Hand-over after the visit to the campus catering operator

They can't find couriers for short trips, and want a sidewalk food delivery robot. It collects a meal at the kitchen, drives along footpaths among pedestrians, and lets the customer take the order out. They would take 250 a year. It's a mid-priced product: cost matters, but a robot stranded on the pavement costs them more.

What they asked for:

- It carries 11 kg. Their carton is 250 × 250 × 190 mm and must lift straight out. Hot food should still be above 60 °C after 30 minutes.
- At most 600 mm long and 460 mm wide, with a body no higher than 650 mm. Drivers must notice it behind parked cars, so a marker should reach between 1.1 and 1.5 m.
- At most 25 kg empty, battery included, so that one attendant can lift it.
- At least 3 km/h. It climbs 1:12 ramps loaded, and stands on them if power fails. It turns round on a 900 mm path without shunting, and has 60 mm of clear height underneath.
- A 7-hour shift on one charge, at an average draw of 84 W from their route study. The depot's chargers suit 14.8 V lithium packs. It recharges overnight, and one person can also swap the battery.
- Outdoor work in rain, dust and darkness.
- The cargo lid opens by itself within 3 s and stays locked against a tug on the road. It must never press on a hand with more than 150 N.
- A remote operator needs to see ahead, to both sides, behind, and into the cargo. The robot must notice people and drop-offs by itself.
- Passers-by should find it friendly, and need a way to stop it at once.

Processes and suppliers are open.

---

**What the pavement asks**

1. **Loads.** I budget 20.5 kg for the robot. With 11 kg of food it weighs 31.5 × 9.81 = 309 N, or 77 N a wheel. A rigid chassis can rock onto two wheels, and I allow three times the weight for a drop off a kerb: 309 / 2 × 3 = 464 N on one wheel. A 1:12 ramp asks 309 / 12 × 0.089 / 4 = 0.57 N m of each wheel.

**Turning round on 900 mm**

2. **Four driven wheels, steered by speed difference.** A steered axle loses. With a 300 mm wheelbase, the outer front corner sweeps about 0.5 m to one side of the turning centre, and the outer rear tyre 0.4 m to the other. That fills the path with the centre only about 185 mm from the robot's middle, at the inner rear wheel, so the inner front wheel would have to turn by almost 90°. Two driven wheels and two castors lose on width: 178 mm castors with 30 mm trail sweep 242 mm each, 484 mm together. Skid steering sweeps a circle of 0.61 m about the robot's middle.

3. **The price is torque.** The tyres scrub sideways. At a friction of 0.8, a wheel needs 0.8 × 77 × 150 / 235 × 0.089 = 3.5 N m, where 150 and 235 mm are the wheel's distances from the middle, lengthwise and diagonally. This sizes the drive; the ramp doesn't.

**A drive that fits beside the cargo**

4. **Cargo above the chassis.** A tub lowered between the wheels leaves (460 − 84 − 270) / 2 = 53 mm a side for the drives. The motor alone is 102 mm long. So the motors lie end to end in a flat tray, with the battery over them and the tub on top.

5. **Motor and gears.** Each wheel has a 36 mm brushless planetary gear motor of 2.7 N m and 135 rpm. A 17:23 spur pair gives 2.7 × 23 / 17 × 0.97 = 3.5 N m and 99 rpm, with 5.3 N m for seconds. The spring-applied brake holds 0.04 × 51 × 23 / 17 = 2.8 N m, against 0.57 on the ramp.

6. **Why not put the wheel on the motor's shaft?** The gearbox would carry the wheel's knocks, and the tray's belly would drop from 84 to 64 mm. The gears put the axle 20 mm below the motor. The 12 mm stub axle, of 303 stainless, runs in two 6001 bearings 21 mm apart, with the wheel 20.5 mm outside the outer one. At 464 N, that bearing carries 464 × 41.5 / 21 = 917 N, and the axle sees 464 × 20.5 / 170 = 56 MPa. Skidding sideways on two wheels bends it more: (0.8 × 155 × 89 + 155 × 20.5) / 170 = 84 MPa, against a yield strength of about 200 MPa. Fatigue isn't shown: the notch effect of the sharp shoulder beside the outer bearing has to be worked out. The turning inner rings are pressed on the axle; the outer rings slide into the housing. A bent stay ties each housing to the top of the tray's wall.

7. **No suspension.** Rubber tyres on foam cores take the knocks. This saves pivots and width, but a wheel can lift on twisted paving.

**A dry box under the food**

8. **Chassis tray.** It is a folded channel of 2.28 mm aluminium 5052 with welded end plates, 216 mm wide. It holds the motors, power board and two motor drivers. Gaskets and O-rings close its main openings, and two membranes let it breathe.

9. **Battery.** 48 cells, 4 in series and 12 in parallel, give 14.8 V × 39.6 Ah = 586 Wh. The pack is 43 mm high, slides out to the rear, and has a key that lets it in only one way up. A capped socket charges it in place.

10. **Frame.** Floor and both bulkheads are folded from one 1.52 mm sheet. Four 9.5 mm gussets stiffen its corners and stand on the body bolts, so the face, side panels and rear shell carry no cargo.

**Keeping rain out and heat in**

11. **Tub.** It is vacuum formed from food-grade ABS, 285 × 295 mm at the floor, with 8 mm foam outside. Its flange hangs on a raised curb in the rim. Water that passes the lid's edge falls into a gutter, and four tubes drain it into the wheel arches.

**A lid that works alone and gives way**

12. **Worm motor, crank and link.** The worm holds the lid at any angle without current. At 3.5 N m the linkage gives about 14 N m on the shut lid, which asks 3.4. It gives least near 60°: 3.4 N m, against 1.4. The crank swings 114° at 10 rpm, so a stroke takes 1.9 s. A ring in the crank slips at 8 N m if someone forces the lid.

13. **Latch.** A small servo swings an undercut steel claw under a pin. A keeper plate takes the pull of a tug, so the servo only moves the claw.

**Eyes, face and stop**

14. **Sensing.** A stereo and a long-range camera look ahead, one camera looks to each side and one behind, and a sixth looks into the tub. With the lid shut it would see nothing, so a white LED on its board shines in through a 4 mm light pipe in the lid's liner. Five range sensors under the face watch for people and edges. A lidar sits in the roof pod, which is moulded in infrared-clear polycarbonate. An LED matrix makes the face. For the dark there are two headlamps, two red tail lamps, a light band round the lid and a lamp on the flag.

15. **Stop.** The rear button drops the motor relay, which closes the brakes, and cuts the lid motor. People in front have to reach round to it.

**How 250 a year shapes the pieces**

- Large shells: injection moulded in PC-ABS or ASA, with 2.5 mm walls and draft. One mould makes the nose and the battery hatch; another makes both battery halves.
- Small covers, hoods and the flag socket: printed in PA12, so they need no moulds.
- Chassis, frame and most brackets: laser cut and folded 5052.
- Gear cases and bearing housings: milled 6061, with both bearing seats of a housing bored in one set-up.
- Gears: hobbed 42CrMo4 with hardened teeth.
- Gaskets and insulation: die cut.
- Bought: motors, bearings, seals, cells, cameras, lidar, computer, router, display and fasteners.

**Cables**

- A braided trunk rises from the tray through a 25 mm grommet to the control board, computer and router.
- The lid's wires cross the hinge in a loose loop. Lid and flag each part at one plug; the rear shell has a second one, at its camera.

**Order of assembly**

1. Press nuts into the tray and weld its ends.
2. Build each axle and motor on the bench; set them in from outside and bolt them on together with the stays.
3. Fit boards, battery rail, switch and charge socket.
4. Bolt on the lower body and frame; add blower, computer and router.
5. Fit the face, side panels and flag, then rim and tub.
6. Pin on the finished lid, then close the rear shell.
7. Fit nose, battery, hatch and wheels.

For service, two screws free the battery hatch, and a door in the left wall reaches the fuses. The wheels and axle housings come off outward. The motors do too, but their short leads are plugged in inside the tray, so the body has to come off first.

**Check against the brief**

- Payload 11 kg: to be tested; the drive and axles are sized for it, except that the axles' fatigue isn't shown yet.
- Carton: met. It stands about 4 mm up on the tub's rounded floor edge, under 222 mm of height, and clears the open lid.
- Food above 60 °C: to be tested. The foam is thin and covers only the flat faces. The heat loss of the smallest meal must be calculated first, and the foam made thicker if it is too high. Only about 5 mm is free before the bulkheads, so room for more has to be worked out.
- Length and width: met, 532 and 411 mm; the flag socket is the widest point on the right.
- Body and marker height: met, 567 mm and 1.32 m.
- Mass: met, 20.5 kg budgeted + 0.8 for the larger pack = 21.3 kg.
- Speed: met, 99 rpm × 0.559 m = 3.3 km/h.
- Ramp and holding: met by calculation. With the larger pack a wheel needs 0.57 × 32.3 / 31.5 = 0.6 N m, against 3.5 rated and 2.8 braked.
- Turning on 900 mm: met for size; the torque is to be tested. On dry, level paving a loaded turn uses all of the rated torque, and with the larger pack slightly more: 3.5 × 32.3 / 31.5 = 3.6 N m. Only the short peak is in reserve. Rocked onto two wheels, each of them would need 2 × 3.6 = 7.2 N m, more than the peak of 5.3, so the robot may have to roll on to level ground before it turns. That misses the brief on twisted paving: will the operator accept it, or pay for stronger motors?
- Clear height: met, 69 mm under the gear cases and 84 mm under the belly.
- 7 hours: just missed. 586 / 84 = 6.98 h with new cells, and nothing is left for cold or ageing. The pack must grow to 16 cells in parallel, 14.8 × 52.8 / 84 = 9.3 h when new; this adds about 0.8 kg, and room for it in the tray has to be worked out. Worn to 80% it would still run 9.3 × 0.8 = 7.4 h; a worn pack in the cold is to be tested.
- Overnight charge from the depot's chargers: met for voltage, with a 14.8 V pack; the time is to be checked. At 8 A, which the charge lead is sized for, the larger pack takes 52.8 Ah / 8 A = 6.6 h and the final taper, but I don't know the chargers' current yet.
- Battery swap by one person: met, two screws and a pack of about 4 kg once enlarged.
- Rain, dust and darkness: to be tested.
- Lid in 3 s: met, 1.9 s.
- Lid locked against a tug: to be tested.
- 150 N on a hand: missed near the hinge, elsewhere to be tested. The controller must limit the closing current to about 1 N m at the crank, which isn't set up yet, but even then the force grows toward the hinge. With up to 4 N m from the linkage and 3.4 from the lid's weight, it can pass 150 N within 7.4 / 150 = 0.049 m. A flexible guard must keep fingers out of that gap; how it folds clear of the link and the lid's wires has to be worked out.
- Views ahead, to both sides and behind: met by five cameras. View into the cargo: met by the sixth. With the lid shut only its LED lights the tub: about 10 lm, half of it lost on the way, gives 5 / (0.285 × 0.295) = 59 lux on the floor, enough for a camera. Noticing people and drop-offs: to be tested.
- Friendly look: to be tested with passers-by. Stop: met for people behind the robot, missed for those in front, who can't reach the button at once. A second button must go on the front, wired in series with the first; its place on the full face and its cable have to be worked out.
- Not stranding on the pavement: not shown. If a motor driver fails, its two wheels stay braked, and the robot needs a way to free them, which I still have to design.
- Cost: not costed. Parts, moulds and assembly must be priced for 250 a year before release.

The model that follows doesn't have the front button, the hinge guard, the means to free the brakes or the larger pack yet. I won't release it until it has them, and the operator has chosen what to do about twisted paving.

design.py (build123d, millimetres) builds the pieces and their assembly, and ends with product, the parts list, where each made piece names the folder of its shop programs. Its other words: bodies: what moves as one, the first standing still; joins: how the copies of a body hold; joints: a tree, each at 0 in the pose drawn; after: joints that move first; holds_by: the pair that keeps a setting, or hand, or load; stops: copies that meet at the end of a range; loops: pins that close a linkage; couples: gears, screws, belts and cables; rolls: how it runs on the floor; order: each copy with the way it comes from, and how far; show: about six seconds of the product at work; along: threaded on before the wire is fixed; carries: the load of its use; yearly: how many are made in a year; spec: the ratings, loads, sizes and flows of such a product; drives: what moves each axis; tools: tool points with their payload; harnesses: wires and cables with their ends, holds and runs, cut to length; tolerances: datums, sizes and fits that matter, by piece. Part 1 of 5:

FILE: design.py
"""Sidewalk food delivery robot: four driven wheels, skid steering, an insulated tub under a motor-driven lid.

The face looks toward -y, +x is the robot's left, and the origin lies on the floor midway between the wheels.
Shells and sheet metal are drawn where they sit; pieces that repeat are drawn about their own axes.
"""
import functools
import math

from build123d import *


# ---- Stock
WALL = 2.5  # moulded shells
DRAFT = math.tan(math.radians(1.5))
THIN, THICK, PLATE = 1.52, 2.28, 4.76  # sheet gauges
GAP = 0.5  # seams between shells
CLEAR = {2.2: 2.6, 2.9: 3.4, 3: 3.4, 4: 4.5, 4.2: 4.8, 5: 5.5}  # clearance holes by screw size
PILOT = {2.2: 1.7, 2.9: 2.3, 4.2: 3.3}  # holes for thread-forming screws
CLINCH = {3: (4.2, 6.3, 1.5), 4: (5.4, 7.9, 2), 5: (6.4, 8.7, 2)}  # self-clinching nuts: hole, body, height

# ---- Wheels
TRACK, WHEELBASE = 361, 300
TYRE_D, TYRE_W = 178, 42
AXLE_Z = TYRE_D / 2
TREAD_PITCHES, TREAD_DEPTH = 24, 1.2
RIM_R, RIM_IN, RIM_OUT = 64.5, -19, 18  # the tyre's seat, and its ends from the wheel's middle
RIM_BORE_R, SNAP_Z, SNAP = 62, 10, 0.5  # the disc's catch
HUB_D, HUB_IN, HUB_OUT, RIB_TOP = 35, -4.5, 5.5, 9
INSERT_FLATS, INSERT_END_D, INSERT_END, INSERT_LEAD = 25.4, 20, 2.5, 12.7  # the metal hub that the rim is moulded over
CASING = 2  # the tyre's rubber over its foam core
SPOKES = 5

# ---- Wheel drive, measured along the axle from the tray's wall
MODULE, PINION_TEETH, GEAR_TEETH, BACKLASH = 1, 17, 23, 0.1
CENTRES = MODULE * (PINION_TEETH + GEAR_TEETH) / 2  # the motor lies this far above the axle
TEETH_AT, TEETH_W, GEAR_HUB_D = 7, 10, 16.5
PINION_L, GEAR_L, JOURNAL_D = 18, 20, 11.97
PINION_BUSH, BUSH_SEAT = (12, 14, 6), 7  # wrapped bush ISO 3547, which bears the pinion's outer end
MOTOR_D, MOTOR_L, MOTOR_PILOT, MOTOR_PCD, MOTOR_SHAFT, SHAFT_FLAT = 36, 102, 22, 28, 8, 3
BRAKE_D, BRAKE_L, MOTOR_HOLE = 30, 22, 36.5
CASE_RING, CASE_GROOVE = (37, 1.5), (36.8, 2.381, 1.15)  # the O-ring against the tray's wall; its groove's inner diameter, width and depth
CASE_L, CASE_FLOOR, CASE_POCKET_D, CASE_WELL_D = 18, 3, 36, 28
GASKET = 0.5
HOUSING_AT = CASE_L + GASKET
HOUSING_FLANGE, HOUSING_END, HOUSING_D, NECK_D, NECK_AT, LEAD_IN = 10, 66.5, 37, 35, 41, 0.5
CASE_OUTLINE = [(-12, -19.5, 16), (12, -19.5, 16), (31, 4, 8), (24, 45, 7), (-24, 45, 7), (-31, 4, 8)]
CASE_SCREWS = [(-23, 8), (23, 8), (-19, 38), (19, 38)]
CASE_DOWELS = [(-23, 22), (23, 22)]
DOWEL_D, DOWEL_SLIP, DOWEL_L, DOWEL_HOLE = 3, 3.03, 10, 6.5
BEARING_BORE, BEARING_D, BEARING_W = 12, 28, 8  # bearing 6001
BEARING_SEAT, BEARING_JOURNAL = BEARING_D + 0.01, BEARING_BORE + 0.005  # the middles of H7 and k5: the standing outer rings slide in, the turning inner rings are pressed on
BEARINGS_AT = (TEETH_AT + GEAR_L, 48)
COLLAR_AT = BEARINGS_AT[1] + BEARING_W
SPACER_D, SPACER_BORE, SPACER_L = 16, BEARING_BORE + 0.2, BEARINGS_AT[1] - BEARINGS_AT[0] - BEARING_W
SEAL_SHAFT, SEAL_D, SEAL_W, SEAL_AT, SEAL_LEAD = 17, 30, 7, 59, (15, 1.8)  # shaft seal DIN 3760, and the taper that leads its lips on
SHOULDER_BORE, CLIP_SPARE = 21, 0.25
BORE_CLIP, SHAFT_CLIP, PIN_CLIP = (29.4, 1.3), (9.6, 1.1), (4, 0.8)  # grooves to DIN 472, 471 and 6799: diameter, width
RELIEF = (6.2, 2)  # at the end of the wheel nut's thread
GEAR_SEAT_D, AXLE_START, WHEEL_FLATS, WHEEL_THREAD = 10, 4, 10, 8
KEY_W, KEY_L, KEY_AT, KEY_DEPTH, KEYWAY_R = 3, 16, 17, 1.8, 6.4  # parallel key DIN 6885
STAY_AT, STAY_SCREWS = HOUSING_AT + HOUSING_FLANGE, [(-14, 83), (14, 83)]

# ---- Chassis
TRAY_X, TRAY_Y, BELLY_Z, DECK_Z = 108, 186, 84, 186
TRAY_LIP, DECK_GASKET = 21, 1
TRAY_TOP, TRAY_END = DECK_Z - DECK_GASKET, TRAY_Y - THICK
BREATHERS, BREATHER = [(-27, 96), (27, 96)], (16, 3)
WHEEL_AT = TRACK / 2 - TRAY_X
BODY_BOLTS = [(x, y) for x in (-120, 120) for y in (-130, -5, 120)]
NOSE_Z, NOSE_H, NOSE_GROOVE, NOSE_SCREW_X, PLUG_D = 144.5, 73, 3, 97, 38
NOSE_PLAN = (134, -257, 0, 75, 30)  # half width, front, rear, front and rear corner radius
NOSE_PROFILE = [(16, 104, -42), (4, 124, -20), (0, NOSE_Z, 0), (4, 165, 20), (16, 185, 42)]  # inset, height, slope
HATCH_GASKET, PLUG_RING, PLUG_RING_Y = 1, (30, 2), -216
SHELF_Z, SHELF_FRONT, SHELF_ARMS = 128, -81, (-58, 95)
SHELF_SCREW_Z = SHELF_Z + 12
SWITCH_AT = (TRAY_X, 24, 156)
FUSE_DOOR, DOOR_AT, DOOR_OPENING = (106, 42), (10, 112.5), (72, 27)  # on the left wall
DOOR_SCREWS = [(DOOR_AT[0] + s * 45, DOOR_AT[1]) for s in (-1, 1)]
CHARGE_AT, CHARGE_D = (72, 162), 17
DOCK_SCREW_X, DOCK_BUSH, PACK_PLAY = 16, (5, 8, 1.5), 0.4  # the plug floats on rubber bushes: bore, waist, flange
BOARD_Z = BELLY_Z + 8
POWER_BOARD, DRIVER_BOARD, CONTROL_BOARD = (184, 80), (170, 68), (170, 90)
DRIVER_Y, BOARD_T = 88, 1.6
POWER_HOLES = [(x, y) for x in (-87, 87) for y in (-35, 35)] + [(0, -10)]
DRIVER_HOLES = [(x, y) for x in (-80, 80) for y in (-29, 29)] + [(18, 29)]
CONTROL_HOLES = [(x, y) for x in (-80, 80) for y in (-40, 40)] + [(0, 40), (23, -36)]

# ---- Battery, about the middle of its cells: 4 in series, 12 in parallel
CELL_D, CELL_L, CELL_PITCH, CELL_ROWS, CELL_COLUMNS = 18.4, 65, 19.6, 17, 12
CELL_X, BUS_T, CELL_PAD = 3, 0.3, 5
CELL_SPOTS = [((k - (CELL_COLUMNS - 1) / 2 + row / 4) * CELL_PITCH, row * CELL_ROWS / 2) for k in range(CELL_COLUMNS) for row in (-1, 1)]
HOLDER_W, HOLDER_X, HOLDER_END, BRIDGE_Z = 3, (12, 56), 124, 15
PACK_X, PACK_FRONT, PACK_REAR, PACK_H, PACK_WALL, PACK_GRIP = 74, -150, 142, 43, 2, 31.5
PACK_SCREWS = [(61, -138), (61, 131)]
GUARD_Y = -127  # the protection board's face
PACK_KEY, PACK_KEY_AT = (10, 30, 3), (30, -130)  # passes the port only with the battery right way up
PAD_TOP = 14.5
PACK_Y, PACK_Z = 78, SHELF_Z + THIN + PACK_H / 2

# ---- Body: height, half width, front, rear, front and rear corner radius
HULL = [(180, 175, -274, 244, 124, 82), (340, 172, -263, 240, 112, 76), (500, 164, -240, 228, 98, 69)]
BOW = 1000  # radius of the front and the back in plan
HIP_Z, SEAM_Z = 238, 471
HIP_PLAN, SEAM_PLAN = (174.5, -271, 243.5, 120, 80), (165.5, -244.5, 230.5, 100, 70)
BOWL_PROFILE = [(19, 185, -65), (9, 192, -42), (4, 203, -15), (1.2, 221, -5), (-0.3, 243, -3)]
ARCH_X, ARCH_Z = 131, 213
PANEL = [(-181, SEAM_Z - GAP, 8), (-225, 232, 26), (-114, 232, 5), (-93, 209, 5), (73, 209, 5), (99, 234, 5), (205, 234, 22), (190, SEAM_Z - GAP, 8)]
CAMERA_STRIP = [(-143, 406, 8), (143, 406, 8), (143, 458, 6), (-143, 458, 6)]
CAMERA_FLOOR, CAMERA_Z, STEREO_X, ZOOM_X, SPEAKER_X = -203, 432, -41, 23, 118
STEREO_BACK, ZOOM_BACK = -213, -208
GRILLE_X, GRILLE_RING, BADGE_END, RELIEF_H = SPEAKER_X + 5, (22, 26), 94, 2  # the brow and the badge bar stand proud of the strip
CAMERA_SCREWS = [(-131, 450), (-131, 414), (-50, 451), (8, 412), (52, 451), (131, 450), (131, 414)]
SENSOR_STRIP = [(-141, 242, 36), (141, 242, 36), (141, 288, 4), (-141, 288, 4)]
SENSOR_FLOOR, WAIST_Z, WAIST_SEAM = -224, SENSOR_STRIP[2][1], (2, 0.8)  # the strip's upper seam runs on to the side panels: width, depth
SENSOR_SCREWS = [(s * x, z) for s in (-1, 1) for x, z in ((31, 277), (83, 251), (123, 280))]
RANGERS = [(0, -262, 266, 0, 0), (-61, -260, 266, -4, 0), (61, -260, 266, 4, 0), (-104, -247, 265, -22, 25), (104, -247, 265, 22, 25)]  # x, y, z, yaw, dip
RANGER = (30, 16, 11)
SCREEN_Z, SCREEN_FLOOR, SCREEN_RECESS, SCREEN_OPEN, WINDOW = 347, -243, (192, 102), (174, 84), (188, 98, 2)
SCREEN_SCREWS = [(x, SCREEN_Z + z) for x in (-68, 68) for z in (-45.5, 45.5)]
LED_PANEL, LED_BACK = (192, 96, 12), -224  # 64 x 32 at 3 mm pitch
LED_SCREWS = [(x, SCREEN_Z + z) for x in (-88, 88) for z in (-36, 36)]
FASCIA_SCREWS = [(x, z) for x in (-106, 106) for z in (352, 386)]
LAMP_X, LAMP_Z, LAMP_FLOOR, LAMP_D = 122, 326, -220, 21
BUMPER_W, BUMPER_Z, BUMPER_SEAT, BUMPER_SCREW_X = 184, (201, 238), -258, 72
EYE, EYE_SCREWS = (45, 51), [(-11, 0), (11, 0)]  # hoods of the side and rear cameras
SIDE_EYE, REAR_EYE = (164.5, -129, 434), (0, 229.5, 420)
TAIL_LAMPS, TAIL_FLOOR = [(-60, 300), (60, 300)], 232
REAR_SCREWS, REAR_STANDOFF = [(x, z) for x in (-95, 95) for z in (262, 430)], 60
BUTTON_AT = (146, 182, ARCH_Z)  # concealed in the wheel arch
STOP_AT, STOP_FLOOR = (80, 365), 229  # the emergency stop
STOP_D, STOP_THREAD, STOP_COLLAR, STOP_HEAD, STOP_RISE, STOP_TRAVEL = 16, 9.5, (20, 5), (30, 14), 27, 4
STOP_STEM, STOP_PANEL, STOP_NUT_H, STOP_DEEP, STOP_BLOCK, STOP_TAB = 0.82 * STOP_D, 2, 4, 28, (8.8, 17.8), (2.8, 0.5, 6)
STOP_TABS = [(x, y) for x in (-4.4, 4.4) for y in (-6.66, 6.66)]
VENT_X, VENT_Y, VENT_HALF, VENT_TOP, FILTER_T = 128, -5, 51, 208.5, 12  # a filtered well over each row of floor slots
VENT_SCREWS = [(146, VENT_Y + s * (VENT_HALF + 6)) for s in (-1, 1)]
BLOWER_AT, BLOWER, BLOWER_HOLES = (145, 23), (50, 50, 20), [(-8, -21), (20, 17)]
TRUNK_AT, TRUNK_HOLE = (-80, -142), 25
DRAINS = [(x, y) for x in (-100, 100) for y in (-222, 208)]  # rain that passes the hinge notches or a seam leaves here, beyond the tray

# ---- Frame and cargo tub
FLOOR_Z = DECK_Z + WALL
FRAME_FRONT, FRAME_REAR, FRAME_X, FRAME_FLOOR_X, FRAME_TOP = -174, 164, 146, 127, 461
PANEL_SCREWS = [(FRAME_FRONT + 22, z) for z in (270, 334, 398)] + [(FRAME_REAR - 22, z) for z in (270, 355)]
GUSSET_T, GUSSET_FOOT, GUSSET_TAP = 9.53, 12, 10
GUSSET_BOLT, GUSSET_TAPS = BODY_BOLTS[0][1] - FRAME_FRONT - THIN, (20, 62)
GUSSET_SCREWS = [(x, FLOOR_Z + THIN + height) for x, _ in BODY_BOLTS[::3] for height in GUSSET_TAPS]
RIM_SCREWS = [(x, y) for x in (-100, 100) for y in (FRAME_FRONT - 11, FRAME_REAR + 11)]
CARGO, TUB_Y, TUB_WALL, TUB_FLANGE, TUB_TOP = (285, 295, 220), -5, 2, 7, 468.5
CARGO_FLOOR, TUB_R, TUB_LIP, FOAM = 252.5, 34, 4, 8
GUTTER_Z, GUTTER_R, SPIGOT_L, DRAIN_TUBE = 459, 16, 10, (8, 10)  # rain that passes under the lid's edge runs down into the wheel arches
GUTTER_DRAINS, DRAIN_Z = [(sx * 152, TUB_Y + sy * 157) for sx in (-1, 1) for sy in (-1, 1)], (ARCH_Z - 1, GUTTER_Z - WALL)
FACE_FEET = [(x, SCREEN_Z + z) for x in (-40, 40) for z in (-61, 61)]
AERIALS = [(-112, 412), (-78, 412)]
CONTROL_AT, COMPUTER_AT, ROUTER_AT = (0, -75), (50, 66), (-70, 66)
COMPUTER, ROUTER = (104, 110, 38), (76, 100, 26)
MOUTHS = {"USB-C": (9, 3.4, 6.5), "RJ45": (12, 7, 13), "SMA": (6.4, 6.4, 4), "JST VH 2": (8.2, 8.8, 7), "JST PH 3": (8, 4.7, 4.5)}  # width, height, depth
COMPUTER_PORTS = {"can": ("JST PH 3", -45, -1), "supply": ("JST VH 2", -31, -1), "right": ("USB-C", -13, -1), "stereo": ("USB-C", 5, -1), "zoom": ("USB-C", 23, -1),
                  "left": ("USB-C", 41, -1), "net": ("RJ45", -38, 1), "cargo": ("USB-C", 5, 1), "rear": ("USB-C", 30, 1)}  # plug, x, front or back
ROUTER_PORTS = {"supply": ("JST VH 2", 10, -1), "net": ("RJ45", 22, 1), "main": ("SMA", -28, 1), "second": ("SMA", -10, 1)}
PORT_Z = 14
UNIT_Z = FLOOR_Z + 8  # boards and boxes stand on clinched standoffs

# ---- Lid and pod
LINER_Z, BAND_Z, BAND_H, BAND_W = 474.5, 477, 10, 6
CROWN_Z, SHOULDER_R, SHOULDER_IN = 513, 61, 53
LID_SCREWS, LID_CUP_Z = [(s * x, y) for s in (-1, 1) for x, y in ((55, -182), (105, 0), (66, 92), (100, 176))], 499
POD_X, POD_FRONT, POD_REAR, POD_TOP, TURRET_X, TURRET_FRONT = 72, -13, 128, 566.5, 34, 46
POD_POSTS, POST_SIZES, ARCH_STEP = [(x, y) for x in (-52, 52) for y in (3, 112)], [(17, 15), (9, 11)] * 2, 6
POD_SCREWS = [(s * x, y) for s in (-1, 1) for x, y in ((25, -3), (25, 41), (52, 112))]
POD_GASKET, POD_FOOT = 2, CROWN_Z + 1.25  # the screw bosses stand on the lid, and so set the squeeze of the foam under the pod's foot
POD_OPENING = (29, -7, 118)  # in the gasket, round lidar and receiver: half width, front, rear
SCAN_Z, SCAN_BACK = (536, 551), 100
LIDAR_Y, LIDAR_HOLES, GNSS_Y = 86, 44, 14
CARGO_EYE, LIGHT_AT, LIGHT_PIPE = (-45, -45), (-45, -57), (4, 12, 6)  # the pipe under the cargo camera's LED: diameter, length, head

# ---- Lid drive and latch
HINGE_Y, HINGE_Z, HINGE_X, HINGE_W, HINGE_R, LID_OPEN = 239, 468, 65, 9.53, 6.5, 80
LEAF_SCREWS, LEAF_DEPTH, BRACKET_SCREWS, BRACKET_TAP = (190, 203), 10, (283, 353, 424, 447), 10
BRACKET_FOOT, BRACKET_LEG = 275, 16  # each bracket runs down the thin bulkhead as its rib: where it ends, and its depth
LID_STOP, STOP_PIN, STOP_PIN_D, STOP_SLOT, QUADRANT_R = 82, (-23, -7), 8, 8.6, 33  # a shoulder screw in each bracket ends the travel in the leaf's slot
PLATE_TOP = BAND_Z + PLATE
PIN_D, BUSH_D, PIN_GRIP = 5, 7, 23.4
CRANK_AT, LUG_AT, CRANK_R, LINK_L = (191, 375), (192, 459), 32, 113
LINK_X, CRANK_T, CRANK_EYE, CRANK_TIP = 35, 7.94, 30, 41  # the link lies against this face of the crank
LUG_X = LINK_X - 0.8  # and against a washer on this face of the lug
SLIP_D, SLIP_GROOVE, SLIP_W, SLIP_AT = 20, 18, 6, 7.3  # the tolerance ring between crank and hub
CRANK_HUB_L, HUB_SCREW_AT = 14.5, 3.3
WORM_X = LINK_X - CRANK_HUB_L - 3  # the worm gear motor's face
WORM_HOLES = [(a, b) for a in (-35, 13) for b in (-15, 15)]
WORM_FOOT = [(WORM_X + 20, z) for z in (334, 374, 414)]
PLATE_FRONT, LINER_SCREWS = 114, [(-70, 124), (70, 124)]
LUG_SCREWS = [(LINK_X + 11, y) for y in (185, 199)]
LIMIT_H, LIMIT_GAP = 12, 1.5
RIM_REAR, RIM_NOTCH, COVER_Z = 186, (88, 163), SEAM_Z - GAP  # rim and tub lift out past the open lid
COVER_SCREWS, COVER_TAP = (178, 206), 6
LOOM_AT, LOOM_HOLE = (-24, 198), 20
LATCH_Z, LATCH_OPEN = 494, 20
KEEPER_Z, KEEPER_SLOT = BAND_Z + THICK, 15  # its top, and half its slot
SPLINE_D, SPLINE_TEETH, SPLINE_AT = 4.8, 20, 11.5  # the micro servo's 20-tooth spline
HORN_D, HORN_L, HORN_SCREWS = 20, 4.5, [(-5, -5), (5, -5)]
HOOK_TIP, HOOK_PLAY, LOCK_SENSOR = 12, 1.2, (17, 438)
STRIKER_Z, STRIKER_D, STRIKER_L, STRIKER_SET = 447, 6, 9.5, 2  # the pin is set so far up or down in its slot
TOMMY_D, TOMMY_AT = 2, 7.5  # a bar through the pin holds it while its nut is tightened
CLAW_Y = FRAME_FRONT - 6.5  # the claw's front face
SERVO_Y = CLAW_Y - HORN_L - SPLINE_AT  # under the servo's ears
SERVO_HOLES, SERVO_FOOT = (-19.2, 8.6), [(x, SERVO_Y - 12) for x in (-27, 27)]

# ---- Flag
POLE_X, POLE_Y, POLE_D, POLE_WALL, FLAG_TOP = -190, 127, 9.525, 1.6, 1318.9
SOCKET_SEAT, SOCKET_W, SOCKET_Z, SOCKET_SCREWS, SOCKET_PORT_Z = -165, 44, (372, 456), (384, 430), 406
SOCKET_NUT_Z, POLE_SCREWS = 444, [(-133, 390), (-133, 440)]
FERRULE_D, FERRULE_L, FERRULE_THREAD, FERRULE_STUD, POLE_IN = 15.5, 33, 12, 24, 28
FERRULE_BORE, FERRULE_RELIEF, FERRULE_SLEEVE, POLE_SEAT_D = 5, (9.4, 3), 15, 9.7
POLE_Z = (SOCKET_Z[1] + 9 + FERRULE_L - POLE_IN, 1215)
TIP_Z, TIP_L = 1190, 52
BANNER_Z, BANNER_W, BANNER_T, BANNER_TURN, BANNER_TIES = (950, 1304), 80, 1.5, 50, (968, 1066, 1165)


# ======== Features that many pieces share


def level(z):
    """A sketch plane seen from above: u is x, v is y."""
    return Plane.XY.offset(z)


def across(y):
    """A sketch plane seen from the front: u is x, v is z."""
    return Plane.XZ.offset(-y)


def side(x):
    """A sketch plane seen from the robot's left: u is y, v is z."""
    return Plane.YZ.offset(x)


def rect(u0, u1, v0, v1, r=0):
    (u0, u1), (v0, v1) = sorted((u0, u1)), sorted((v0, v1))
    return [(u0, v0, r), (u1, v0, r), (u1, v1, r), (u0, v1, r)]


def centred(w, h, r=0, at=(0, 0)):
    return rect(at[0] - w / 2, at[0] + w / 2, at[1] - h / 2, at[1] + h / 2, r)


def outline(corners, grow=0):
    """A face from corners (u, v) or (u, v, radius), moved outward by grow."""
    spots = [Vector(c[0], c[1]) for c in corners]
    if sum(a.cross(b).Z for a, b in zip(spots, spots[1:] + spots[:1])) < 0:
        return outline(corners[::-1], grow)
    turns = []
    for k, spot in enumerate(spots):
        come, go = (spot - spots[k - 1]).normalized(), (spots[(k + 1) % len(spots)] - spot).normalized()
        half = math.atan2(come.cross(go).Z, come.dot(go)) / 2
        spot = spot + (come + go).cross(Vector(0, 0, 1)).normalized() * (grow / math.cos(half))
        r = corners[k][2] if len(corners[k]) > 2 else 0
        r = r and max(r + grow * math.copysign(1, half), 0.3)
        reach = r * abs(math.tan(half))
        turns.append((spot - come * reach, r and spot + (go - come).normalized() * (r / math.cos(half) - r), spot + go * reach))
    edges = []
    for (start, middle, end), after in zip(turns, turns[1:] + turns[:1]):
        if (end - start).length > 1e-6:
            edges.append(Edge.make_three_point_arc(start, middle, end))
        if (after[0] - end).length > 1e-6:
            edges.append(Edge.make_line(end, after[0]))
    return Face(Wire(edges))


def prism(view, corners, start, end, grow=0, taper=0):
    """An outline extruded between two sketch planes; taper narrows it a side for each mm of the way."""
    first = view(start) * outline(corners, grow)
    if not taper:
        return Solid.extrude(first, view(end).origin - view(start).origin)
    last = view(end) * outline(corners, grow - taper * abs(end - start))
    return Solid.make_loft([first.outer_wire(), last.outer_wire()], ruled=True)


def rods(view, spots, d, start, end, taper=0):
    """Round bosses or holes between two sketch planes, d across at the first."""
    way, length = view(end).origin - view(start).origin, abs(end - start)
    planes = [Plane(view(start).from_local_coords(tuple(spot)), z_dir=way) for spot in spots]
    if taper:
        return [Solid.make_cone(d / 2, d / 2 - taper * length, length, plane) for plane in planes]
    return [Solid.make_cylinder(d / 2, length, plane) for plane in planes]


def cut(tools):
    add(tools, mode=Mode.SUBTRACT)


def keep(tool):
    add(tool, mode=Mode.INTERSECT)


def turned(profile):
    """A solid of revolution about z from corners (radius, z)."""
    return Solid.revolve(Plane.XZ * outline(profile), 360, Axis.Z)


def plan(z, half, front, rear, r_front, r_rear, inset=0):
    """The body's outline from above: straight sides, bowed ends, round corners."""
    half, bow, edges, joints = half - inset, BOW - inset, [], []
    for s, end, r in ((1, front + inset, r_front - inset), (-1, rear - inset, r_rear - inset)):
        start = math.asin((half - r) / (bow - r))
        centre = end + s * (r + (bow - r) * (1 - math.cos(start)))
        arc = [(s * (half - r + r * math.sin(t)), centre - s * r * math.cos(t), z) for t in (start, start / 2 + math.pi / 4, math.pi / 2)]
        back = [(-x, y, z) for x, y, _ in arc[::-1]]
        edges.append([Edge.make_three_point_arc(*points) for points in (back, (back[2], (0, end, z), arc[0]), arc)])
        joints.append((back[0], arc[2]))
    return Wire([*edges[0], Edge.make_line(joints[0][1], joints[1][0]), *edges[1], Edge.make_line(joints[1][1], joints[0][0])])


def swept(base, profile, depth):
    """The solid that a profile (inset, height, slope) makes round a plan, taken depth under its skin."""
    return Solid.make_loft([plan(z - depth * math.sin(math.radians(slope)), *base, inset + depth * math.cos(math.radians(slope))) for inset, z, slope in profile])


def seam_slab(inset, z0, z1):
    return Solid.extrude(Face(plan(z0, *SEAM_PLAN, inset)), (0, 0, z1 - z0))


def between(z0, z1):
    return prism(level, centred(700, 700), z0, z1)


def sheet(plane, corners, t):
    """A flat of sheet metal, t thick, on the plane."""
    extrude(plane * outline(corners), amount=t, dir=plane.z_dir)


def bend(plane, a, b, angle, t, inner=1):
    """A bend at the edge a to b of a flat that lies left of it; a positive angle folds up; inner: its radius in thicknesses.
    Gives the plane of the next flat: u along the edge from its middle, v onward."""
    a, b = plane.from_local_coords(a), plane.from_local_coords(b)
    edge = Plane((a + b) / 2, x_dir=a - b, z_dir=plane.z_dir)
    axis = Axis(edge.from_local_coords((0, 0, (1 + inner) * t if angle > 0 else -inner * t)), edge.x_dir * math.copysign(1, angle))
    revolve(Face(Wire.make_polygon([a, b, b + plane.z_dir * t, a + plane.z_dir * t])), axis, abs(angle))
    turn = Axis((0, 0, 0), axis.direction)
    return Plane(axis.position + (edge.origin - axis.position).rotate(turn, abs(angle)), x_dir=edge.x_dir, z_dir=edge.z_dir.rotate(turn, abs(angle)))


def flange(plane, a, b, angle, length, t, r=0, inner=1):
    """A bend and a plain flat after it, with corners r at its free end."""
    after, half = bend(plane, a, b, angle, t, inner), math.dist(a, b) / 2
    sheet(after, [(-half, 0), (half, 0), (half, length, r), (-half, length, r)], t)
    return after


# ======== Body shells. A "form" is the solid inside a shell's skin at some depth: 0 gives its outside, WALL its inside.


@functools.cache
def hull(depth=0):
    return Solid.make_loft([plan(*row, depth) for row in HULL])


def panel_rooms():
    """What the side panels and their seams take out of the other shells."""
    return [prism(side, PANEL, s * 138, s * 200, GAP) for s in (1, -1)]


def seam_room():
    """All that lies between the fascia and the rear shell."""
    (y0, top, _), (y1, _, _) = PANEL[0], PANEL[-1]
    return prism(side, [(y0, top + 1), *PANEL[1:-1], (y1, top + 1)], -200, 200, GAP)


def bumper_plane(out):
    """The flat on the lower body that the bumper plate sits on; it leans with the mould's draft."""
    return Plane((0, BUMPER_SEAT, sum(BUMPER_Z) / 2), x_dir=(1, 0, 0), z_dir=(0, -1, -DRAFT)).offset(out)


@functools.cache
def lower_body_form(depth):
    arches = [[(-300, 170), (-82, 170), (-122, ARCH_Z, 8), (-300, ARCH_Z)], [(62, 170), (300, 170), (300, ARCH_Z), (104, ARCH_Z, 8)]]
    guard = [(-226, ARCH_Z + 8), (-184, DECK_Z + 1, 4), (-164, ARCH_Z + 8)]  # the splash wedge above each front wheel, on its inner side
    with BuildPart() as form:
        add(swept(HIP_PLAN, BOWL_PROFILE, depth))
        keep(between(DECK_Z + depth, 300))
        for s in (1, -1):
            wall = prism(across, [(s * (ARCH_X - 1), 160), (s * 220, 160), (s * 220, 240), (s * (ARCH_X + 2), 240)], -310, 310, depth)
            wedge = prism(side, guard, s * (ARCH_X - 10), s * 160, -depth) & prism(across, [(0, 170), (s * 140, 170), (s * 152, 230), (0, 230)], -310, 0, -depth)
            cut([(prism(side, arch, s * 100, s * 210, depth) & wall) - wedge for arch in arches])
        cut(prism(bumper_plane, [(-BUMPER_W / 2 - 3, -45), (BUMPER_W / 2 + 3, -45), (BUMPER_W / 2 - 1, 30), (-BUMPER_W / 2 + 1, 30)], -depth, 30, depth))
    return form.part


def vent_well(s):
    return rect(s * VENT_X, s * 190, VENT_Y - VENT_HALF, VENT_Y + VENT_HALF, 4)


def make_lower_body(drilled=True):
    roof = ARCH_Z + WALL
    with BuildPart() as part:
        add(lower_body_form(0))
        cut(lower_body_form(WALL))
        for s in (1, -1):
            wall = prism(level, vent_well(s), DECK_Z, VENT_TOP, 0, DRAFT / 2) - prism(level, vent_well(s), DECK_Z, VENT_TOP, -1.9, -DRAFT / 2)
            add(wall & swept(HIP_PLAN, BOWL_PROFILE, 1))
        add(rods(level, VENT_SCREWS, 5.8, VENT_TOP, FLOOR_Z - 1, -DRAFT / 2) + rods(level, GUTTER_DRAINS, 18, roof + 3, roof - 1, -DRAFT))
        keep(between(DECK_Z - 1, HIP_Z))
        cut(panel_rooms())
        cut(rods(level, VENT_SCREWS, PILOT[2.9] + 0.1, VENT_TOP, FLOOR_Z + 1, DRAFT / 2.5))
        cut([Pos(*spot) * bar_stock([(DRAIN_TUBE[1] + 0.6, ARCH_Z - 1), (DRAIN_TUBE[1] + 0.6, roof), (DRAIN_TUBE[1] + 6, roof + 3)]) for spot in GUTTER_DRAINS])
        cut(rods(level, BODY_BOLTS, CLEAR[5] + 1, DECK_Z - 1, FLOOR_Z + 1) + rods(level, [TRUNK_AT], TRUNK_HOLE, DECK_Z - 1, FLOOR_Z + 1))
        cut([prism(level, centred(18, 4, 1.5, (s * 143, VENT_Y + y)), DECK_Z - 1, FLOOR_Z + 1) for s in (1, -1) for y in range(-45, 46, 10)])  # vents
        cut([prism(level, centred(18, 5, 2, drain), DECK_Z - 1, FLOOR_Z + 1) for drain in DRAINS])
        cut(rods(level, [BUTTON_AT[:2]], 12.2, ARCH_Z - 1, roof + 1))
        if drilled:
            cut(rods(bumper_plane, [(-BUMPER_SCREW_X, 0), (BUMPER_SCREW_X, 0)], CLEAR[4], 1, -WALL - 1))
    return part.part


def make_vent_filter():
    with BuildPart() as part:
        extrude(outline(rect(VENT_X + 2, VENT_X + 27, 2 - VENT_HALF, VENT_HALF - 2, 3)), amount=FILTER_T)
    return part.part


def blower_screws():
    return [(BLOWER_AT[0] + x, BLOWER_AT[1] + y) for x, y in BLOWER_HOLES]


def make_blower_plate():
    """Shuts the left well: air comes in here, crosses the computer's fins, and leaves by the right well."""
    with BuildPart() as part:
        extrude(level(VENT_TOP) * outline(rect(VENT_X - 1, VENT_X + 43, VENT_Y - VENT_HALF - 11, VENT_Y + VENT_HALF + 11, 4)), amount=THIN)
        for spots, d in (([BLOWER_AT], 30), (VENT_SCREWS, CLEAR[2.9]), (blower_screws(), CLINCH[3][0])):
            cut(rods(level, spots, d, VENT_TOP, VENT_TOP + THIN))
    return part.part


def make_bumper_plate():
    half, spots = BUMPER_W / 2, [(-BUMPER_SCREW_X, 0), (BUMPER_SCREW_X, 0)]
    face = [(-half, BUMPER_Z[0], 7), (half, BUMPER_Z[0], 7), (half - 3, BUMPER_Z[1], 7), (-half + 3, BUMPER_Z[1], 7)]
    with BuildPart() as part:
        add(swept(HIP_PLAN, BOWL_PROFILE, -3))
        keep(prism(across, face, -290, -250))
        keep(prism(bumper_plane, centred(200, 60), 0, 30))
        cut([prism(bumper_plane, rect(s * 1.5, s * 63, -15, 15, 3), -1, 30) & swept(HIP_PLAN, BOWL_PROFILE, 0) for s in (1, -1)])
        cut(rods(bumper_plane, spots, CLEAR[4], -1, 30) + rods(bumper_plane, spots, 9, 7, 30))
    return part.part


def lamp_pocket(s, depth):
    """A funnel that opens downward from the lamp's seat."""
    rings = ((LAMP_FLOOR + depth, LAMP_X, LAMP_Z, 12), (-262, LAMP_X + 1, LAMP_Z - 10, 21.5))
    return Solid.make_loft([Wire.make_circle(r + depth, Plane((s * x, y, z), x_dir=(0, 0, 1), z_dir=(0, -1, 0))) for y, x, z, r in rings], ruled=True)


@functools.cache
def fascia_form(depth):
    with BuildPart() as form:
        add(hull(depth))
        cut(prism(across, CAMERA_STRIP, -260, CAMERA_FLOOR + depth, depth + 1, DRAFT))
        cut(prism(across, SENSOR_STRIP, -275, SENSOR_FLOOR + depth, depth + 0.5, DRAFT))
        cut(prism(across, centred(*SCREEN_RECESS, 10, (0, SCREEN_Z)), -270, SCREEN_FLOOR + depth, depth, DRAFT))
        cut([lamp_pocket(s, depth) for s in (1, -1)])
    return form.part


def stereo_screws():
    return [(STEREO_X + d, CAMERA_Z) for d in (-22.5, 22.5)]


def zoom_screws():
    return [(ZOOM_X + d, CAMERA_Z + d) for d in (-10, 10)]


def make_fascia():
    with BuildPart() as part:
        add(fascia_form(0))
        cut(fascia_form(WALL))
        keep(prism(level, rect(-200, 200, -300, -170), HIP_Z + GAP, SEAM_Z - GAP))
        cut(seam_room())
        cut([prism(across, rect(s * 135, s * 180, WAIST_Z - WAIST_SEAM[0] / 2, WAIST_Z + WAIST_SEAM[0] / 2), -210, -260, -0.2, -DRAFT / 2) - hull(WAIST_SEAM[1]) for s in (1, -1)])
        add([boss & hull(1) for boss in rods(across, FASCIA_SCREWS, 7.6, LED_BACK, -265, -DRAFT / 2)])
        add(rods(across, SCREEN_SCREWS, 5, SCREEN_FLOOR + 6.5, SCREEN_FLOOR + 1, -DRAFT))
        for spots, floor in ((CAMERA_SCREWS, CAMERA_FLOOR), (SENSOR_SCREWS, SENSOR_FLOOR)):
            add(rods(across, spots, 6, floor + 8, floor + 1, -DRAFT))
            cut(rods(across, spots, PILOT[2.9], floor - 1, floor + 9))
        for spots, back in ((stereo_screws(), STEREO_BACK), (zoom_screws(), ZOOM_BACK)):
            add(rods(across, spots, 7, back, CAMERA_FLOOR + 1, -DRAFT))
            cut(rods(across, spots, CLEAR[3], back - 1, CAMERA_FLOOR + 4))
        cut([hole & hull(WALL + 0.5) for hole in rods(across, FASCIA_SCREWS, PILOT[4.2] + 0.1, LED_BACK, -265, DRAFT / 2.5)])
        cut(rods(across, SCREEN_SCREWS, PILOT[2.2], SCREEN_FLOOR - 1, SCREEN_FLOOR + 8))
        cut(prism(across, centred(*SCREEN_OPEN, 4, (0, SCREEN_Z)), SCREEN_FLOOR - 1, SCREEN_FLOOR + 4))
        cut(rods(across, [(-LAMP_X, LAMP_Z), (LAMP_X, LAMP_Z)], 10.4, LAMP_FLOOR - 1, LAMP_FLOOR + 4))
        cut(rods(across, [(-SPEAKER_X, CAMERA_Z), (SPEAKER_X, CAMERA_Z)], 22, CAMERA_FLOOR - 1, CAMERA_FLOOR + 4))
        cut([prism(across, centred(w, h, 2, (x, CAMERA_Z)), CAMERA_FLOOR - 1, CAMERA_FLOOR + 4) for x, w, h in ((STEREO_X - 36, 14, 20), (ZOOM_X, 12, 16))])  # plug windows
        cut(prism(across, centred(32, 20, 4, RANGERS[0][:3:2]), SENSOR_FLOOR - 1, SENSOR_FLOOR + 4))
    return part.part


def strip_blank(corners, screws, floor):
    """A flush cover in a pocket of the fascia, on tubes that take its screws."""
    add((hull(0) - hull(2)) & prism(across, corners, -290, floor, -1.2))
    add([tube & hull(1) for tube in rods(across, screws, 8.4, floor, -290)])
    cut(rods(across, screws, 6, floor - 2, -290) + rods(across, screws, CLEAR[2.9], floor + 1, floor - 3))


def make_camera_strip():
    slot = centred(78, 14, 6.9, (STEREO_X, CAMERA_Z))
    scoop = rect(STEREO_X - 43, STEREO_X + 43, CAMERA_Z - 25, CAMERA_Z + 14, 12)
    proud = hull(-RELIEF_H) - hull(1.5)

    def funnel(grow, y):
        return Solid.make_loft([(across(y) * outline(slot, grow)).outer_wire(), (across(-257) * outline(scoop, grow)).outer_wire()], ruled=True)

    with BuildPart() as part:
        strip_blank(CAMERA_STRIP, CAMERA_SCREWS, CAMERA_FLOOR)
        add(funnel(2, STEREO_BACK - 26) & hull(1))
        add(funnel(2.6, STEREO_BACK - 26) & proud & between(CAMERA_Z - 7, SEAM_Z))  # the brow over the stereo camera
        cut(funnel(0, STEREO_BACK - 25.9))
        add(prism(across, rect(ZOOM_X, BADGE_END, CAMERA_Z - 8, CAMERA_Z + 8, 7), -270, -230) & proud)  # the badge bar
        add(rods(across, [(ZOOM_X, CAMERA_Z)], 33, -244, -254, 0.12))  # the ring round the zoom lens
        cut(rods(across, [(ZOOM_X, CAMERA_Z)], 23, -243, -255, -0.15))
        cut(prism(across, rect(ZOOM_X + 19, BADGE_END - 2.5, CAMERA_Z - 5.5, CAMERA_Z + 5.5, 4.5), -270, -230) - hull(0.8 - RELIEF_H))  # its recess
        rings = [centred(*GRILLE_RING, 10.5, (s * GRILLE_X, CAMERA_Z)) for s in (1, -1)]
        cut([prism(across, ring, -200, -260, 0.6) - prism(across, ring, -200, -260, -0.6) - hull(0.6) for ring in rings])
        grille = [(s * (GRILLE_X + r * math.cos(k * math.tau / n) * 0.8), CAMERA_Z + r * math.sin(k * math.tau / n))
                  for s in (1, -1) for r, n in ((0, 1), (5, 6), (10, 10)) for k in range(n)]
        cut(rods(across, grille, 2, -210, -250))
    return part.part


def ranger_plane(x, y, z, yaw, dip):
    """The front of a distance or cliff sensor; its z is the way that it looks."""
    return Plane(Pos(x, y, z) * Rot(0, 0, yaw) * Rot(90 + dip, 0, 0))


def make_sensor_strip():
    w, h, _ = RANGER
    with BuildPart() as part:
        strip_blank(SENSOR_STRIP, SENSOR_SCREWS, SENSOR_FLOOR)
        views = [ranger_plane(*ranger).offset for ranger in RANGERS]
        add([prism(view, centred(w + 4, h + 4, 4), -6, 25) & hull(1) for view in views])
        cut([prism(view, centred(w + 0.3, h + 0.3, 2), -7, 0) for view in views])
        cut([prism(view, centred(w - 1, h - 2, 5), -1, 25, 0, -0.08) for view in views])
        cut([dimple - hull(1) for dimple in rods(across, [(-31, 263), (31, 263)], 5, -250, -280)])
    return part.part


def make_face_window():
    with BuildPart() as part:
        with BuildSketch():
            RectangleRounded(*WINDOW[:2], 8)
            with Locations([(x, z - SCREEN_Z) for x, z in SCREEN_SCREWS]):
                Circle(1.5, mode=Mode.SUBTRACT)
        extrude(amount=WINDOW[2])
    return part.part


def make_face_bezel():
    with BuildPart() as part:
        with BuildSketch():
            RectangleRounded(WINDOW[0] + 1, WINDOW[1] + 1, 8.5)
            RectangleRounded(*SCREEN_OPEN, 4, mode=Mode.SUBTRACT)
        extrude(amount=2)
        chamfer(part.edges().group_by(Axis.Z)[-1], 0.8)
        with Locations([(x, z - SCREEN_Z) for x, z in SCREEN_SCREWS]):
            Hole(CLEAR[2.2] / 2)
    return part.part


@functools.cache
def side_form(s, depth):
    """s is 1 on the robot's left and -1 on its right, which has the seat of the pole socket."""
    with BuildPart() as form:
        add(hull(depth))
        cut(prism(side, centred(*EYE, 6, SIDE_EYE[1:]), s * (SIDE_EYE[0] - depth), s * 180, depth + 0.4, -DRAFT))
        if s < 0:
            cut(prism(side, rect(POLE_Y - SOCKET_W / 2, POLE_Y + SOCKET_W / 2, *SOCKET_Z, 2), SOCKET_SEAT + depth, -180, depth + 1, -DRAFT))
    return form.part


def side_panel(s):
    x, y, z = SIDE_EYE
    add(side_form(s, 0))
    cut(side_form(s, WALL))
    keep(prism(side, PANEL, s * 120, s * 200))
    add([boss & hull(1) for boss in rods(side, PANEL_SCREWS, 7.6, s * FRAME_X, s * 180, -DRAFT / 2)])
    cut([hole & hull(WALL + 0.5) for hole in rods(side, PANEL_SCREWS, PILOT[4.2] + 0.1, s * FRAME_X, s * 180, DRAFT / 2.5)])
    cut(rods(side, [(y, z)], 15, s * (x + 1), s * (x - 4)) + rods(side, [(y + u, z + v) for u, v in EYE_SCREWS], CLEAR[2.2], s * (x + 1), s * (x - 4)))


def make_left_panel():
    with BuildPart() as part:
        side_panel(1)
    return part.part


def make_right_panel():
    with BuildPart() as part:
        side_panel(-1)
        cut(rods(side, [(POLE_Y, z) for z in SOCKET_SCREWS], CLEAR[4.2], SOCKET_SEAT - 1, SOCKET_SEAT + 4))
        cut(rods(side, [(POLE_Y, SOCKET_PORT_Z)], 12, SOCKET_SEAT - 1, SOCKET_SEAT + 4))
    return part.part


def make_camera_hood():
    with BuildPart() as part:
        with BuildSketch():
            RectangleRounded(*EYE, 6)
        extrude(amount=6)
        chamfer(part.edges().group_by(Axis.Z)[-1], 1.5)
        add(turned([(0, 5), (18, 5), (11, 11.5, 2), (0, 11.5)]))
        Hole(7.2)
        cut(rods(level, EYE_SCREWS, PILOT[2.2], 0, 7))
        cut([prism(level, rect(-19, 19, s * 11, s * 22, 3), 0, 3.5) for s in (1, -1)])
    return part.part


@functools.cache
def rear_form(depth):
    with BuildPart() as form:
        add(hull(depth))
        cut(prism(across, centred(*EYE, 6, REAR_EYE[::2]), REAR_EYE[1] - depth, 250, depth + 0.4, -DRAFT))
        cut(rods(across, TAIL_LAMPS, LAMP_D + 3 + 2 * depth, TAIL_FLOOR - depth, 250, -0.2))
        cut(rods(across, [STOP_AT], 45 + 2 * depth, STOP_FLOOR - depth, 250, -0.5))
        cut(rods(across, REAR_SCREWS, 10 + 2 * depth, FRAME_REAR + REAR_STANDOFF + WALL - depth, 250, -DRAFT))
    return form.part


def make_rear_shell():
    x, y, z = REAR_EYE
    with BuildPart() as part:
        add(rear_form(0))
        cut(rear_form(WALL))
        keep(prism(level, rect(-200, 200, 170, 300), HIP_Z + GAP, SEAM_Z - GAP))
        cut(seam_room())
        cut([prism(across, centred(32, 19, 2, (s * HINGE_X, HINGE_Z)), 215, 250) for s in (1, -1)])
        cut([prism(across, rect(s * (HINGE_X - 0.5), s * (HINGE_X + HINGE_W + 2.5), HINGE_Z - QUADRANT_R - 1.5, HINGE_Z, 1), 215, 250) for s in (1, -1)])
        cut(rods(across, [STOP_AT], STOP_D + 0.2, STOP_FLOOR + 1, STOP_FLOOR - 4))
        cut(rods(across, REAR_SCREWS, CLEAR[4] + 0.5, 220, 228) + rods(across, TAIL_LAMPS, 10.4, TAIL_FLOOR + 1, TAIL_FLOOR - 4))
        cut(rods(across, [(x, z)], 15, y + 1, y - 4) + rods(across, [(x + u, z + v) for u, v in EYE_SCREWS], CLEAR[2.2], y + 1, y - 4))
    return part.part


def tub_mouth():
    """The tub's outside at its flange."""
    flare = 2 * (TUB_WALL + CARGO[2] * DRAFT)
    return centred(round(CARGO[0] + flare), round(CARGO[1] + flare), TUB_R + TUB_WALL, (0, TUB_Y))


@functools.cache
def rim_form(depth):
    gutter = [(x, y, GUTTER_R - TUB_FLANGE - 2) for x, y, _ in tub_mouth()]
    with BuildPart() as form:
        add(between(430, SEAM_Z + WALL - depth))
        cut(prism(level, gutter, GUTTER_Z - depth, 480, TUB_FLANGE + 1.9 + depth, -DRAFT / 2))
        cut(rods(level, RIM_SCREWS, 10 + 2 * depth, FRAME_TOP + WALL - depth, 480, -DRAFT))
    return form.part


def hinge_bay():
    x, y = RIM_NOTCH
    return [(-200, RIM_REAR), (-x, RIM_REAR, 4), (-x, y, 4), (x, y, 4), (x, RIM_REAR, 4), (200, RIM_REAR), (200, 260), (-200, 260)]


def cover_screws():
    return [(s * (HINGE_X - HINGE_W / 2 - 1), y) for s in (-1, 1) for y in COVER_SCREWS]


def make_bay_cover():
    lug = [(LINK_X - 9.5, 170.5, 3), (LINK_X + 20, 170.5, 3), (LINK_X + 20, 209, 3), (LINK_X + 9, 209, 2), (LINK_X + 9, 226.5, 3), (LINK_X - 2, 226.5, 3), (LINK_X - 9.5, 209, 3)]
    with BuildPart() as part:
        add(seam_slab(0, COVER_Z, COVER_Z + THIN))
        keep(prism(level, hinge_bay(), 460, 480, -2 * GAP))
        cut([prism(level, rect(s * HINGE_X, s * (HINGE_X + HINGE_W + 2), 177, 240, 1), 460, 480) for s in (1, -1)])
        cut([prism(level, lug, 460, 480), prism(level, rect(LOOM_AT[0] - 13, LOOM_AT[0] + 13, 182, 224, 8), 460, 480)])
        cut(rods(level, cover_screws(), CLEAR[3], 460, 480))
    return part.part


def make_top_rim():
    """The tub's flange lies on a curb, and drips into a gutter that is drained at each corner."""
    curb, under = TUB_TOP - TUB_WALL, GUTTER_Z - WALL
    with BuildPart() as part:
        add(rim_form(0))
        cut(rim_form(WALL))
        keep(seam_slab(0, 450, 480))
        add(prism(level, tub_mouth(), curb, GUTTER_Z - 1, TUB_LIP - TUB_WALL + WALL, -DRAFT))
        cut(prism(level, tub_mouth(), curb, under, TUB_LIP - TUB_WALL, DRAFT))
        add(rods(level, GUTTER_DRAINS, DRAIN_TUBE[0] - 0.05, under + 1, under - SPIGOT_L, DRAFT / 2.5))
        cut(rods(level, GUTTER_DRAINS, DRAIN_TUBE[0] - 3, GUTTER_Z + 1, under - SPIGOT_L, -DRAFT / 2.5))
        cut(rods(level, RIM_SCREWS, CLEAR[4] + 0.5, 450, 470))
        cut(prism(level, hinge_bay(), 470, 480))
        cut(prism(level, rect(-35, 15, CLAW_Y - 9, CLAW_Y + THICK + 3, 2), 470, 480))  # for the claw
    return part.part


def make_drain_tube():
    return make_ring(*DRAIN_TUBE, DRAIN_Z[1] - DRAIN_Z[0])


def tub_form(grow):
    """The cargo room and the air over its flange, grown all round."""
    floor, top = CARGO_FLOOR - grow, TUB_TOP - grow
    with BuildPart() as form:
        with BuildSketch(level(floor)):
            with Locations((0, TUB_Y)):
                Rectangle(CARGO[0] + 2 * grow, CARGO[1] + 2 * grow)
        extrude(amount=top - floor, taper=-1.5)
        fillet([e for e in form.edges() if abs((e % 0).Z) > 0.9], TUB_R + grow)
        fillet(form.faces().sort_by(Axis.Z)[0].edges(), TUB_R - 4 + grow)
        add(between(top, TUB_TOP + 5))
        fillet(form.faces().filter_by(lambda face: face.inner_wires())[0].inner_wires()[0].edges(), TUB_LIP - grow)
    return form.part


def make_cargo_tub():
    with BuildPart() as part:
        add(tub_form(TUB_WALL))
        cut(tub_form(0))
        keep(prism(level, tub_mouth(), FLOOR_Z, TUB_TOP + 1, TUB_FLANGE))
    return part.part


def foam_pad(corners):
    with BuildPart() as part:
        extrude(outline(corners), amount=FOAM)
    return part.part


def make_floor_insulation():
    return foam_pad(centred(230, 240, 12))

def make_wall_insulation():
    return foam_pad(rect(-104, 104, 32, 188, 4))


# ======== Lid and roof pod


@functools.cache
def lid_form(depth):
    slopes = (30, 44, 58, 72, 86)
    profile = [(SHOULDER_IN - SHOULDER_R * math.cos(math.radians(a)), CROWN_Z + 0.3 - SHOULDER_R * (1 - math.sin(math.radians(a))), a) for a in slopes]
    return swept(SEAM_PLAN, profile, depth) & between(470, CROWN_Z - depth)


def lidar_screws():
    return [(x, y) for x, y, _ in centred(LIDAR_HOLES, LIDAR_HOLES, 0, (0, LIDAR_Y))]


def make_lid_skin():
    under = CROWN_Z - WALL
    with BuildPart() as part:
        add(lid_form(0))
        cut(lid_form(WALL))
        keep(between(BAND_Z + BAND_H, 520))
        add(rods(level, LID_SCREWS, 8, LID_CUP_Z, under + 0.5, -DRAFT))
        cut(rods(level, LID_SCREWS, PILOT[4.2] + 0.1, LID_CUP_Z, under, DRAFT / 2.5))
        cut(rods(level, POD_SCREWS + lidar_screws(), CLEAR[3], under - 1, CROWN_Z + 1))
        cut(rods(level, [(0, LIDAR_Y), (0, GNSS_Y)], 16, under - 1, CROWN_Z + 1))
    return part.part


@functools.cache
def liner_form(depth):
    """The room over the liner's underside."""
    return between(LINER_Z + depth, 520) - rods(level, LID_SCREWS, 11 + 2 * depth, LID_CUP_Z - WALL + depth, 470, -2 * DRAFT)


def leaf_screws():
    return [(s * (HINGE_X + HINGE_W / 2 + 1), y) for s in (-1, 1) for y in LEAF_SCREWS]


def make_lid_liner():
    eye_screws = [(CARGO_EYE[0] + u, CARGO_EYE[1] + v) for u, v in EYE_SCREWS]
    with BuildPart() as part:
        add(liner_form(0))
        cut(liner_form(WALL))
        keep(seam_slab(GAP, 470, 510))
        add([prism(level, rect(x - 0.8, x + 0.8, -170, 170), BAND_Z - 0.1, BAND_Z + 7, 0, DRAFT) for x in (-85, 85)])
        add([prism(level, rect(-140, 140, y - 0.8, y + 0.8), BAND_Z - 0.1, BAND_Z + 6, 0, DRAFT) for y in (-150, -80, 25, 110)])
        add(rods(level, eye_screws, 5, BAND_Z + 10, BAND_Z - 1, -DRAFT))
        add(rods(level, [CARGO_EYE], 17.6, BAND_Z + 3, BAND_Z - 1, -DRAFT))  # keeps water in the lid from dripping into the tub
        cut([Pos(x, y, LINER_Z) * bar_stock([(6.8, 0), (CLEAR[3], 1.7), (CLEAR[3], WALL)]) for x, y in SERVO_FOOT])
        cut(rods(level, eye_screws, PILOT[2.2] + 0.1, BAND_Z + 10, BAND_Z + 1, DRAFT / 2.5))
        cut(rods(level, LID_SCREWS, CLEAR[4.2], LID_CUP_Z - 4, LID_CUP_Z + 1))
        cut(rods(level, leaf_screws() + LUG_SCREWS + LINER_SCREWS, CLEAR[4], 470, 480))
        cut(rods(level, [CARGO_EYE], 14.3, 470, 481, -DRAFT / 2) + rods(level, [LOOM_AT], LOOM_HOLE, 470, 480))
        cut(rods(level, [LIGHT_AT], LIGHT_PIPE[0] + 0.2, 470, 480))
        cut(prism(level, rect(-18, 14, CLAW_Y - 1.5, CLAW_Y + THICK + 1.5, 1.5), 470, 480))
    return part.part


def make_light_band():
    """A light guide, lit from its inner edge."""
    with BuildPart() as part:
        add(seam_slab(0, BAND_Z, BAND_Z + BAND_H))
        cut(seam_slab(BAND_W, BAND_Z, BAND_Z + BAND_H))
    return part.part


def make_lid_seal():  # the tub's flange squeezes it by a quarter
    with BuildPart() as part:
        add(prism(level, tub_mouth(), LINER_Z - FOAM, LINER_Z, TUB_FLANGE))
        cut(prism(level, tub_mouth(), LINER_Z - FOAM, LINER_Z, 1.5))
    return part.part


def pod_ear(s, depth):
    rows = [(CROWN_Z, 40, 68, -11, 100, 9), (545, 44, 62, -8, 86, 7), (557, 45, 60, -3, 76, 6), (561, 48, 57, 6, 64, 4)]
    rows = rows if not depth else [(CROWN_Z - 1, *rows[0][1:]), rows[1], (556, *rows[2][1:]), (559, 46.5, 58.5, 4, 66, 5)]
    return Solid.make_loft([(level(z) * outline(rect(s * x0, s * x1, y0, y1, r), -depth)).outer_wire() for z, x0, x1, y0, y1, r in rows], ruled=True)


def pod_turret(depth):
    profile = [(POD_FRONT - 5, 500), (POD_FRONT - 5, 523), (POD_FRONT + 6, 532, 3), (TURRET_FRONT - 3, 532), (TURRET_FRONT - 3, 549), (TURRET_FRONT + 12, POD_TOP, 4),
               (POD_REAR - 15, POD_TOP, 4), (POD_REAR - 3, 551, 4), (POD_REAR - 1.5, 500)]
    blocks = prism(level, rect(-TURRET_X, TURRET_X, TURRET_FRONT, POD_REAR + 9, 4), CROWN_Z - depth, 570, 0.5 - depth, DRAFT / 2)
    blocks += prism(level, rect(-TURRET_X + 1, TURRET_X - 1, POD_FRONT, TURRET_FRONT + 12, 5), CROWN_Z - depth, 532 - depth, -depth, DRAFT)
    return prism(side, profile, -40, 40, -depth) & blocks


def scan_slot():
    """The lidar's view, drawn out toward the front by a slide."""
    return prism(across, rect(-TURRET_X - 1, TURRET_X + 1, *SCAN_Z), SCAN_BACK, POD_FRONT - 40)


def pod_cheek(s, depth, step=0):
    """The arch on an ear's outside; a larger one stands a step behind it."""
    top = 536 + step
    cheek = [(10 - step, CROWN_Z - 2 * depth), (98 - step / 2, CROWN_Z - 2 * depth), (88 - step / 2, top, 11 + step), (46 - step, top, 18 + step)]
    face = [(0, 500), (s * (POD_X - step / 3), 500), (s * (POD_X - step / 3), CROWN_Z), (s * (69 - step / 2), top - 3, 4), (s * (61 - step / 2), top + 2), (0, top + 2)]
    return prism(side, cheek, s * 54, s * POD_X, -depth) & prism(across, face, 0, 100, -depth)


def pod_boss(s, depth, step=0):
    """The arch on an ear's inside; a larger one stands a step behind it."""
    arch = [(21 - step, CROWN_Z - 2 * depth), (45 + step, CROWN_Z - 2 * depth), (43 + step, 543 + step, 9 + step), (23 - step, 543 + step, 9 + step)]
    return prism(side, arch, s * 36, s * 50, -depth) & prism(level, rect(s * (37 + step / 2.5), s * 60, 0, 60), CROWN_Z - 2, 552, -depth, DRAFT)


def pod_sides(depth):
    return [form for s in (1, -1) for form in (pod_ear(s, depth), *(arch(s, depth, step) for arch in (pod_cheek, pod_boss) for step in (0, ARCH_STEP)))]


def pod_hollows():
    posts = [rods(level, [spot], d, CROWN_Z - 1, CROWN_Z + h, 0.1)[0] for spot, (d, h) in zip(POD_POSTS, [(29, 12.5), (13.5, 8.5)] * 2)]
    return [pod_turret(2), *pod_sides(2), *posts]


def pod_base():
    return rect(-POD_X + 2, POD_X - 2, POD_FRONT + 3, POD_REAR, 16)


def make_roof_pod():
    slant = Plane((0, TURRET_FRONT + 6, 559.5), x_dir=(1, 0, 0), z_dir=(0, 549 - POD_TOP, 15)).offset
    posts = [Pos(x, y, CROWN_Z) * turned([(0, 0), (r, 0), (r - 1, h, 4), (0, h)]) for (x, y), (r, h) in zip(POD_POSTS, POST_SIZES)]
    with BuildPart() as part:
        add(prism(level, pod_base(), CROWN_Z, POD_FOOT + 2))
        add([pod_turret(0), *posts])
        for form in pod_sides(0):
            add(form)
        for hollow in [*pod_hollows(), between(CROWN_Z - 1, POD_FOOT)]:
            cut(hollow - rods(level, POD_SCREWS, 6, CROWN_Z - 2, CROWN_Z + 18, -DRAFT / 2))
        cut(rods(slant, [(-20, 0), (20, 0)], 7, 0.2, -1, 1.5))
        cut(scan_slot())
        cut([rods(level, [spot], PILOT[2.9] + 0.1, CROWN_Z, CROWN_Z + h, DRAFT / 2.5)[0] for spot, h in zip(POD_SCREWS, [16, 16, 8.5] * 2)])
    return part.part


def make_pod_gasket():  # soft closed-cell foam that keeps rain from the plugs and screws in the roof
    half, front, rear = POD_OPENING
    turret, cheeks = rect(1 - TURRET_X, TURRET_X - 1, POD_FRONT, TURRET_FRONT, 5), rect(-POD_X, POD_X, 12, 97, 1)
    with BuildPart() as part:
        with BuildSketch(level(CROWN_Z)):
            add([outline(shape) for shape in (pod_base(), turret, cheeks)])
            with Locations(POD_POSTS[::2]):
                Circle(POST_SIZES[0][0])
            add(outline(rect(-half, half, front, rear, 3)), mode=Mode.SUBTRACT)
            with Locations([(x, y) for x, y in POD_SCREWS if abs(x) > half]):
                Circle(3.5, mode=Mode.SUBTRACT)
        extrude(amount=POD_GASKET)
    return part.part


def make_lidar_window():
    t, half, (z0, z1) = 2, TURRET_X - 4, (SCAN_Z[0], SCAN_Z[1] - 0.2)
    front = across(TURRET_FRONT + t)
    with BuildPart() as part:
        sheet(front, rect(-half, half, z0, z1), t)
        flange(front, (half, z0), (half, z1), -90, SCAN_BACK - TURRET_FRONT - 2 * t - 0.2, t)
        flange(front, (-half, z1), (-half, z0), -90, SCAN_BACK - TURRET_FRONT - 2 * t - 0.2, t)
    return part.part
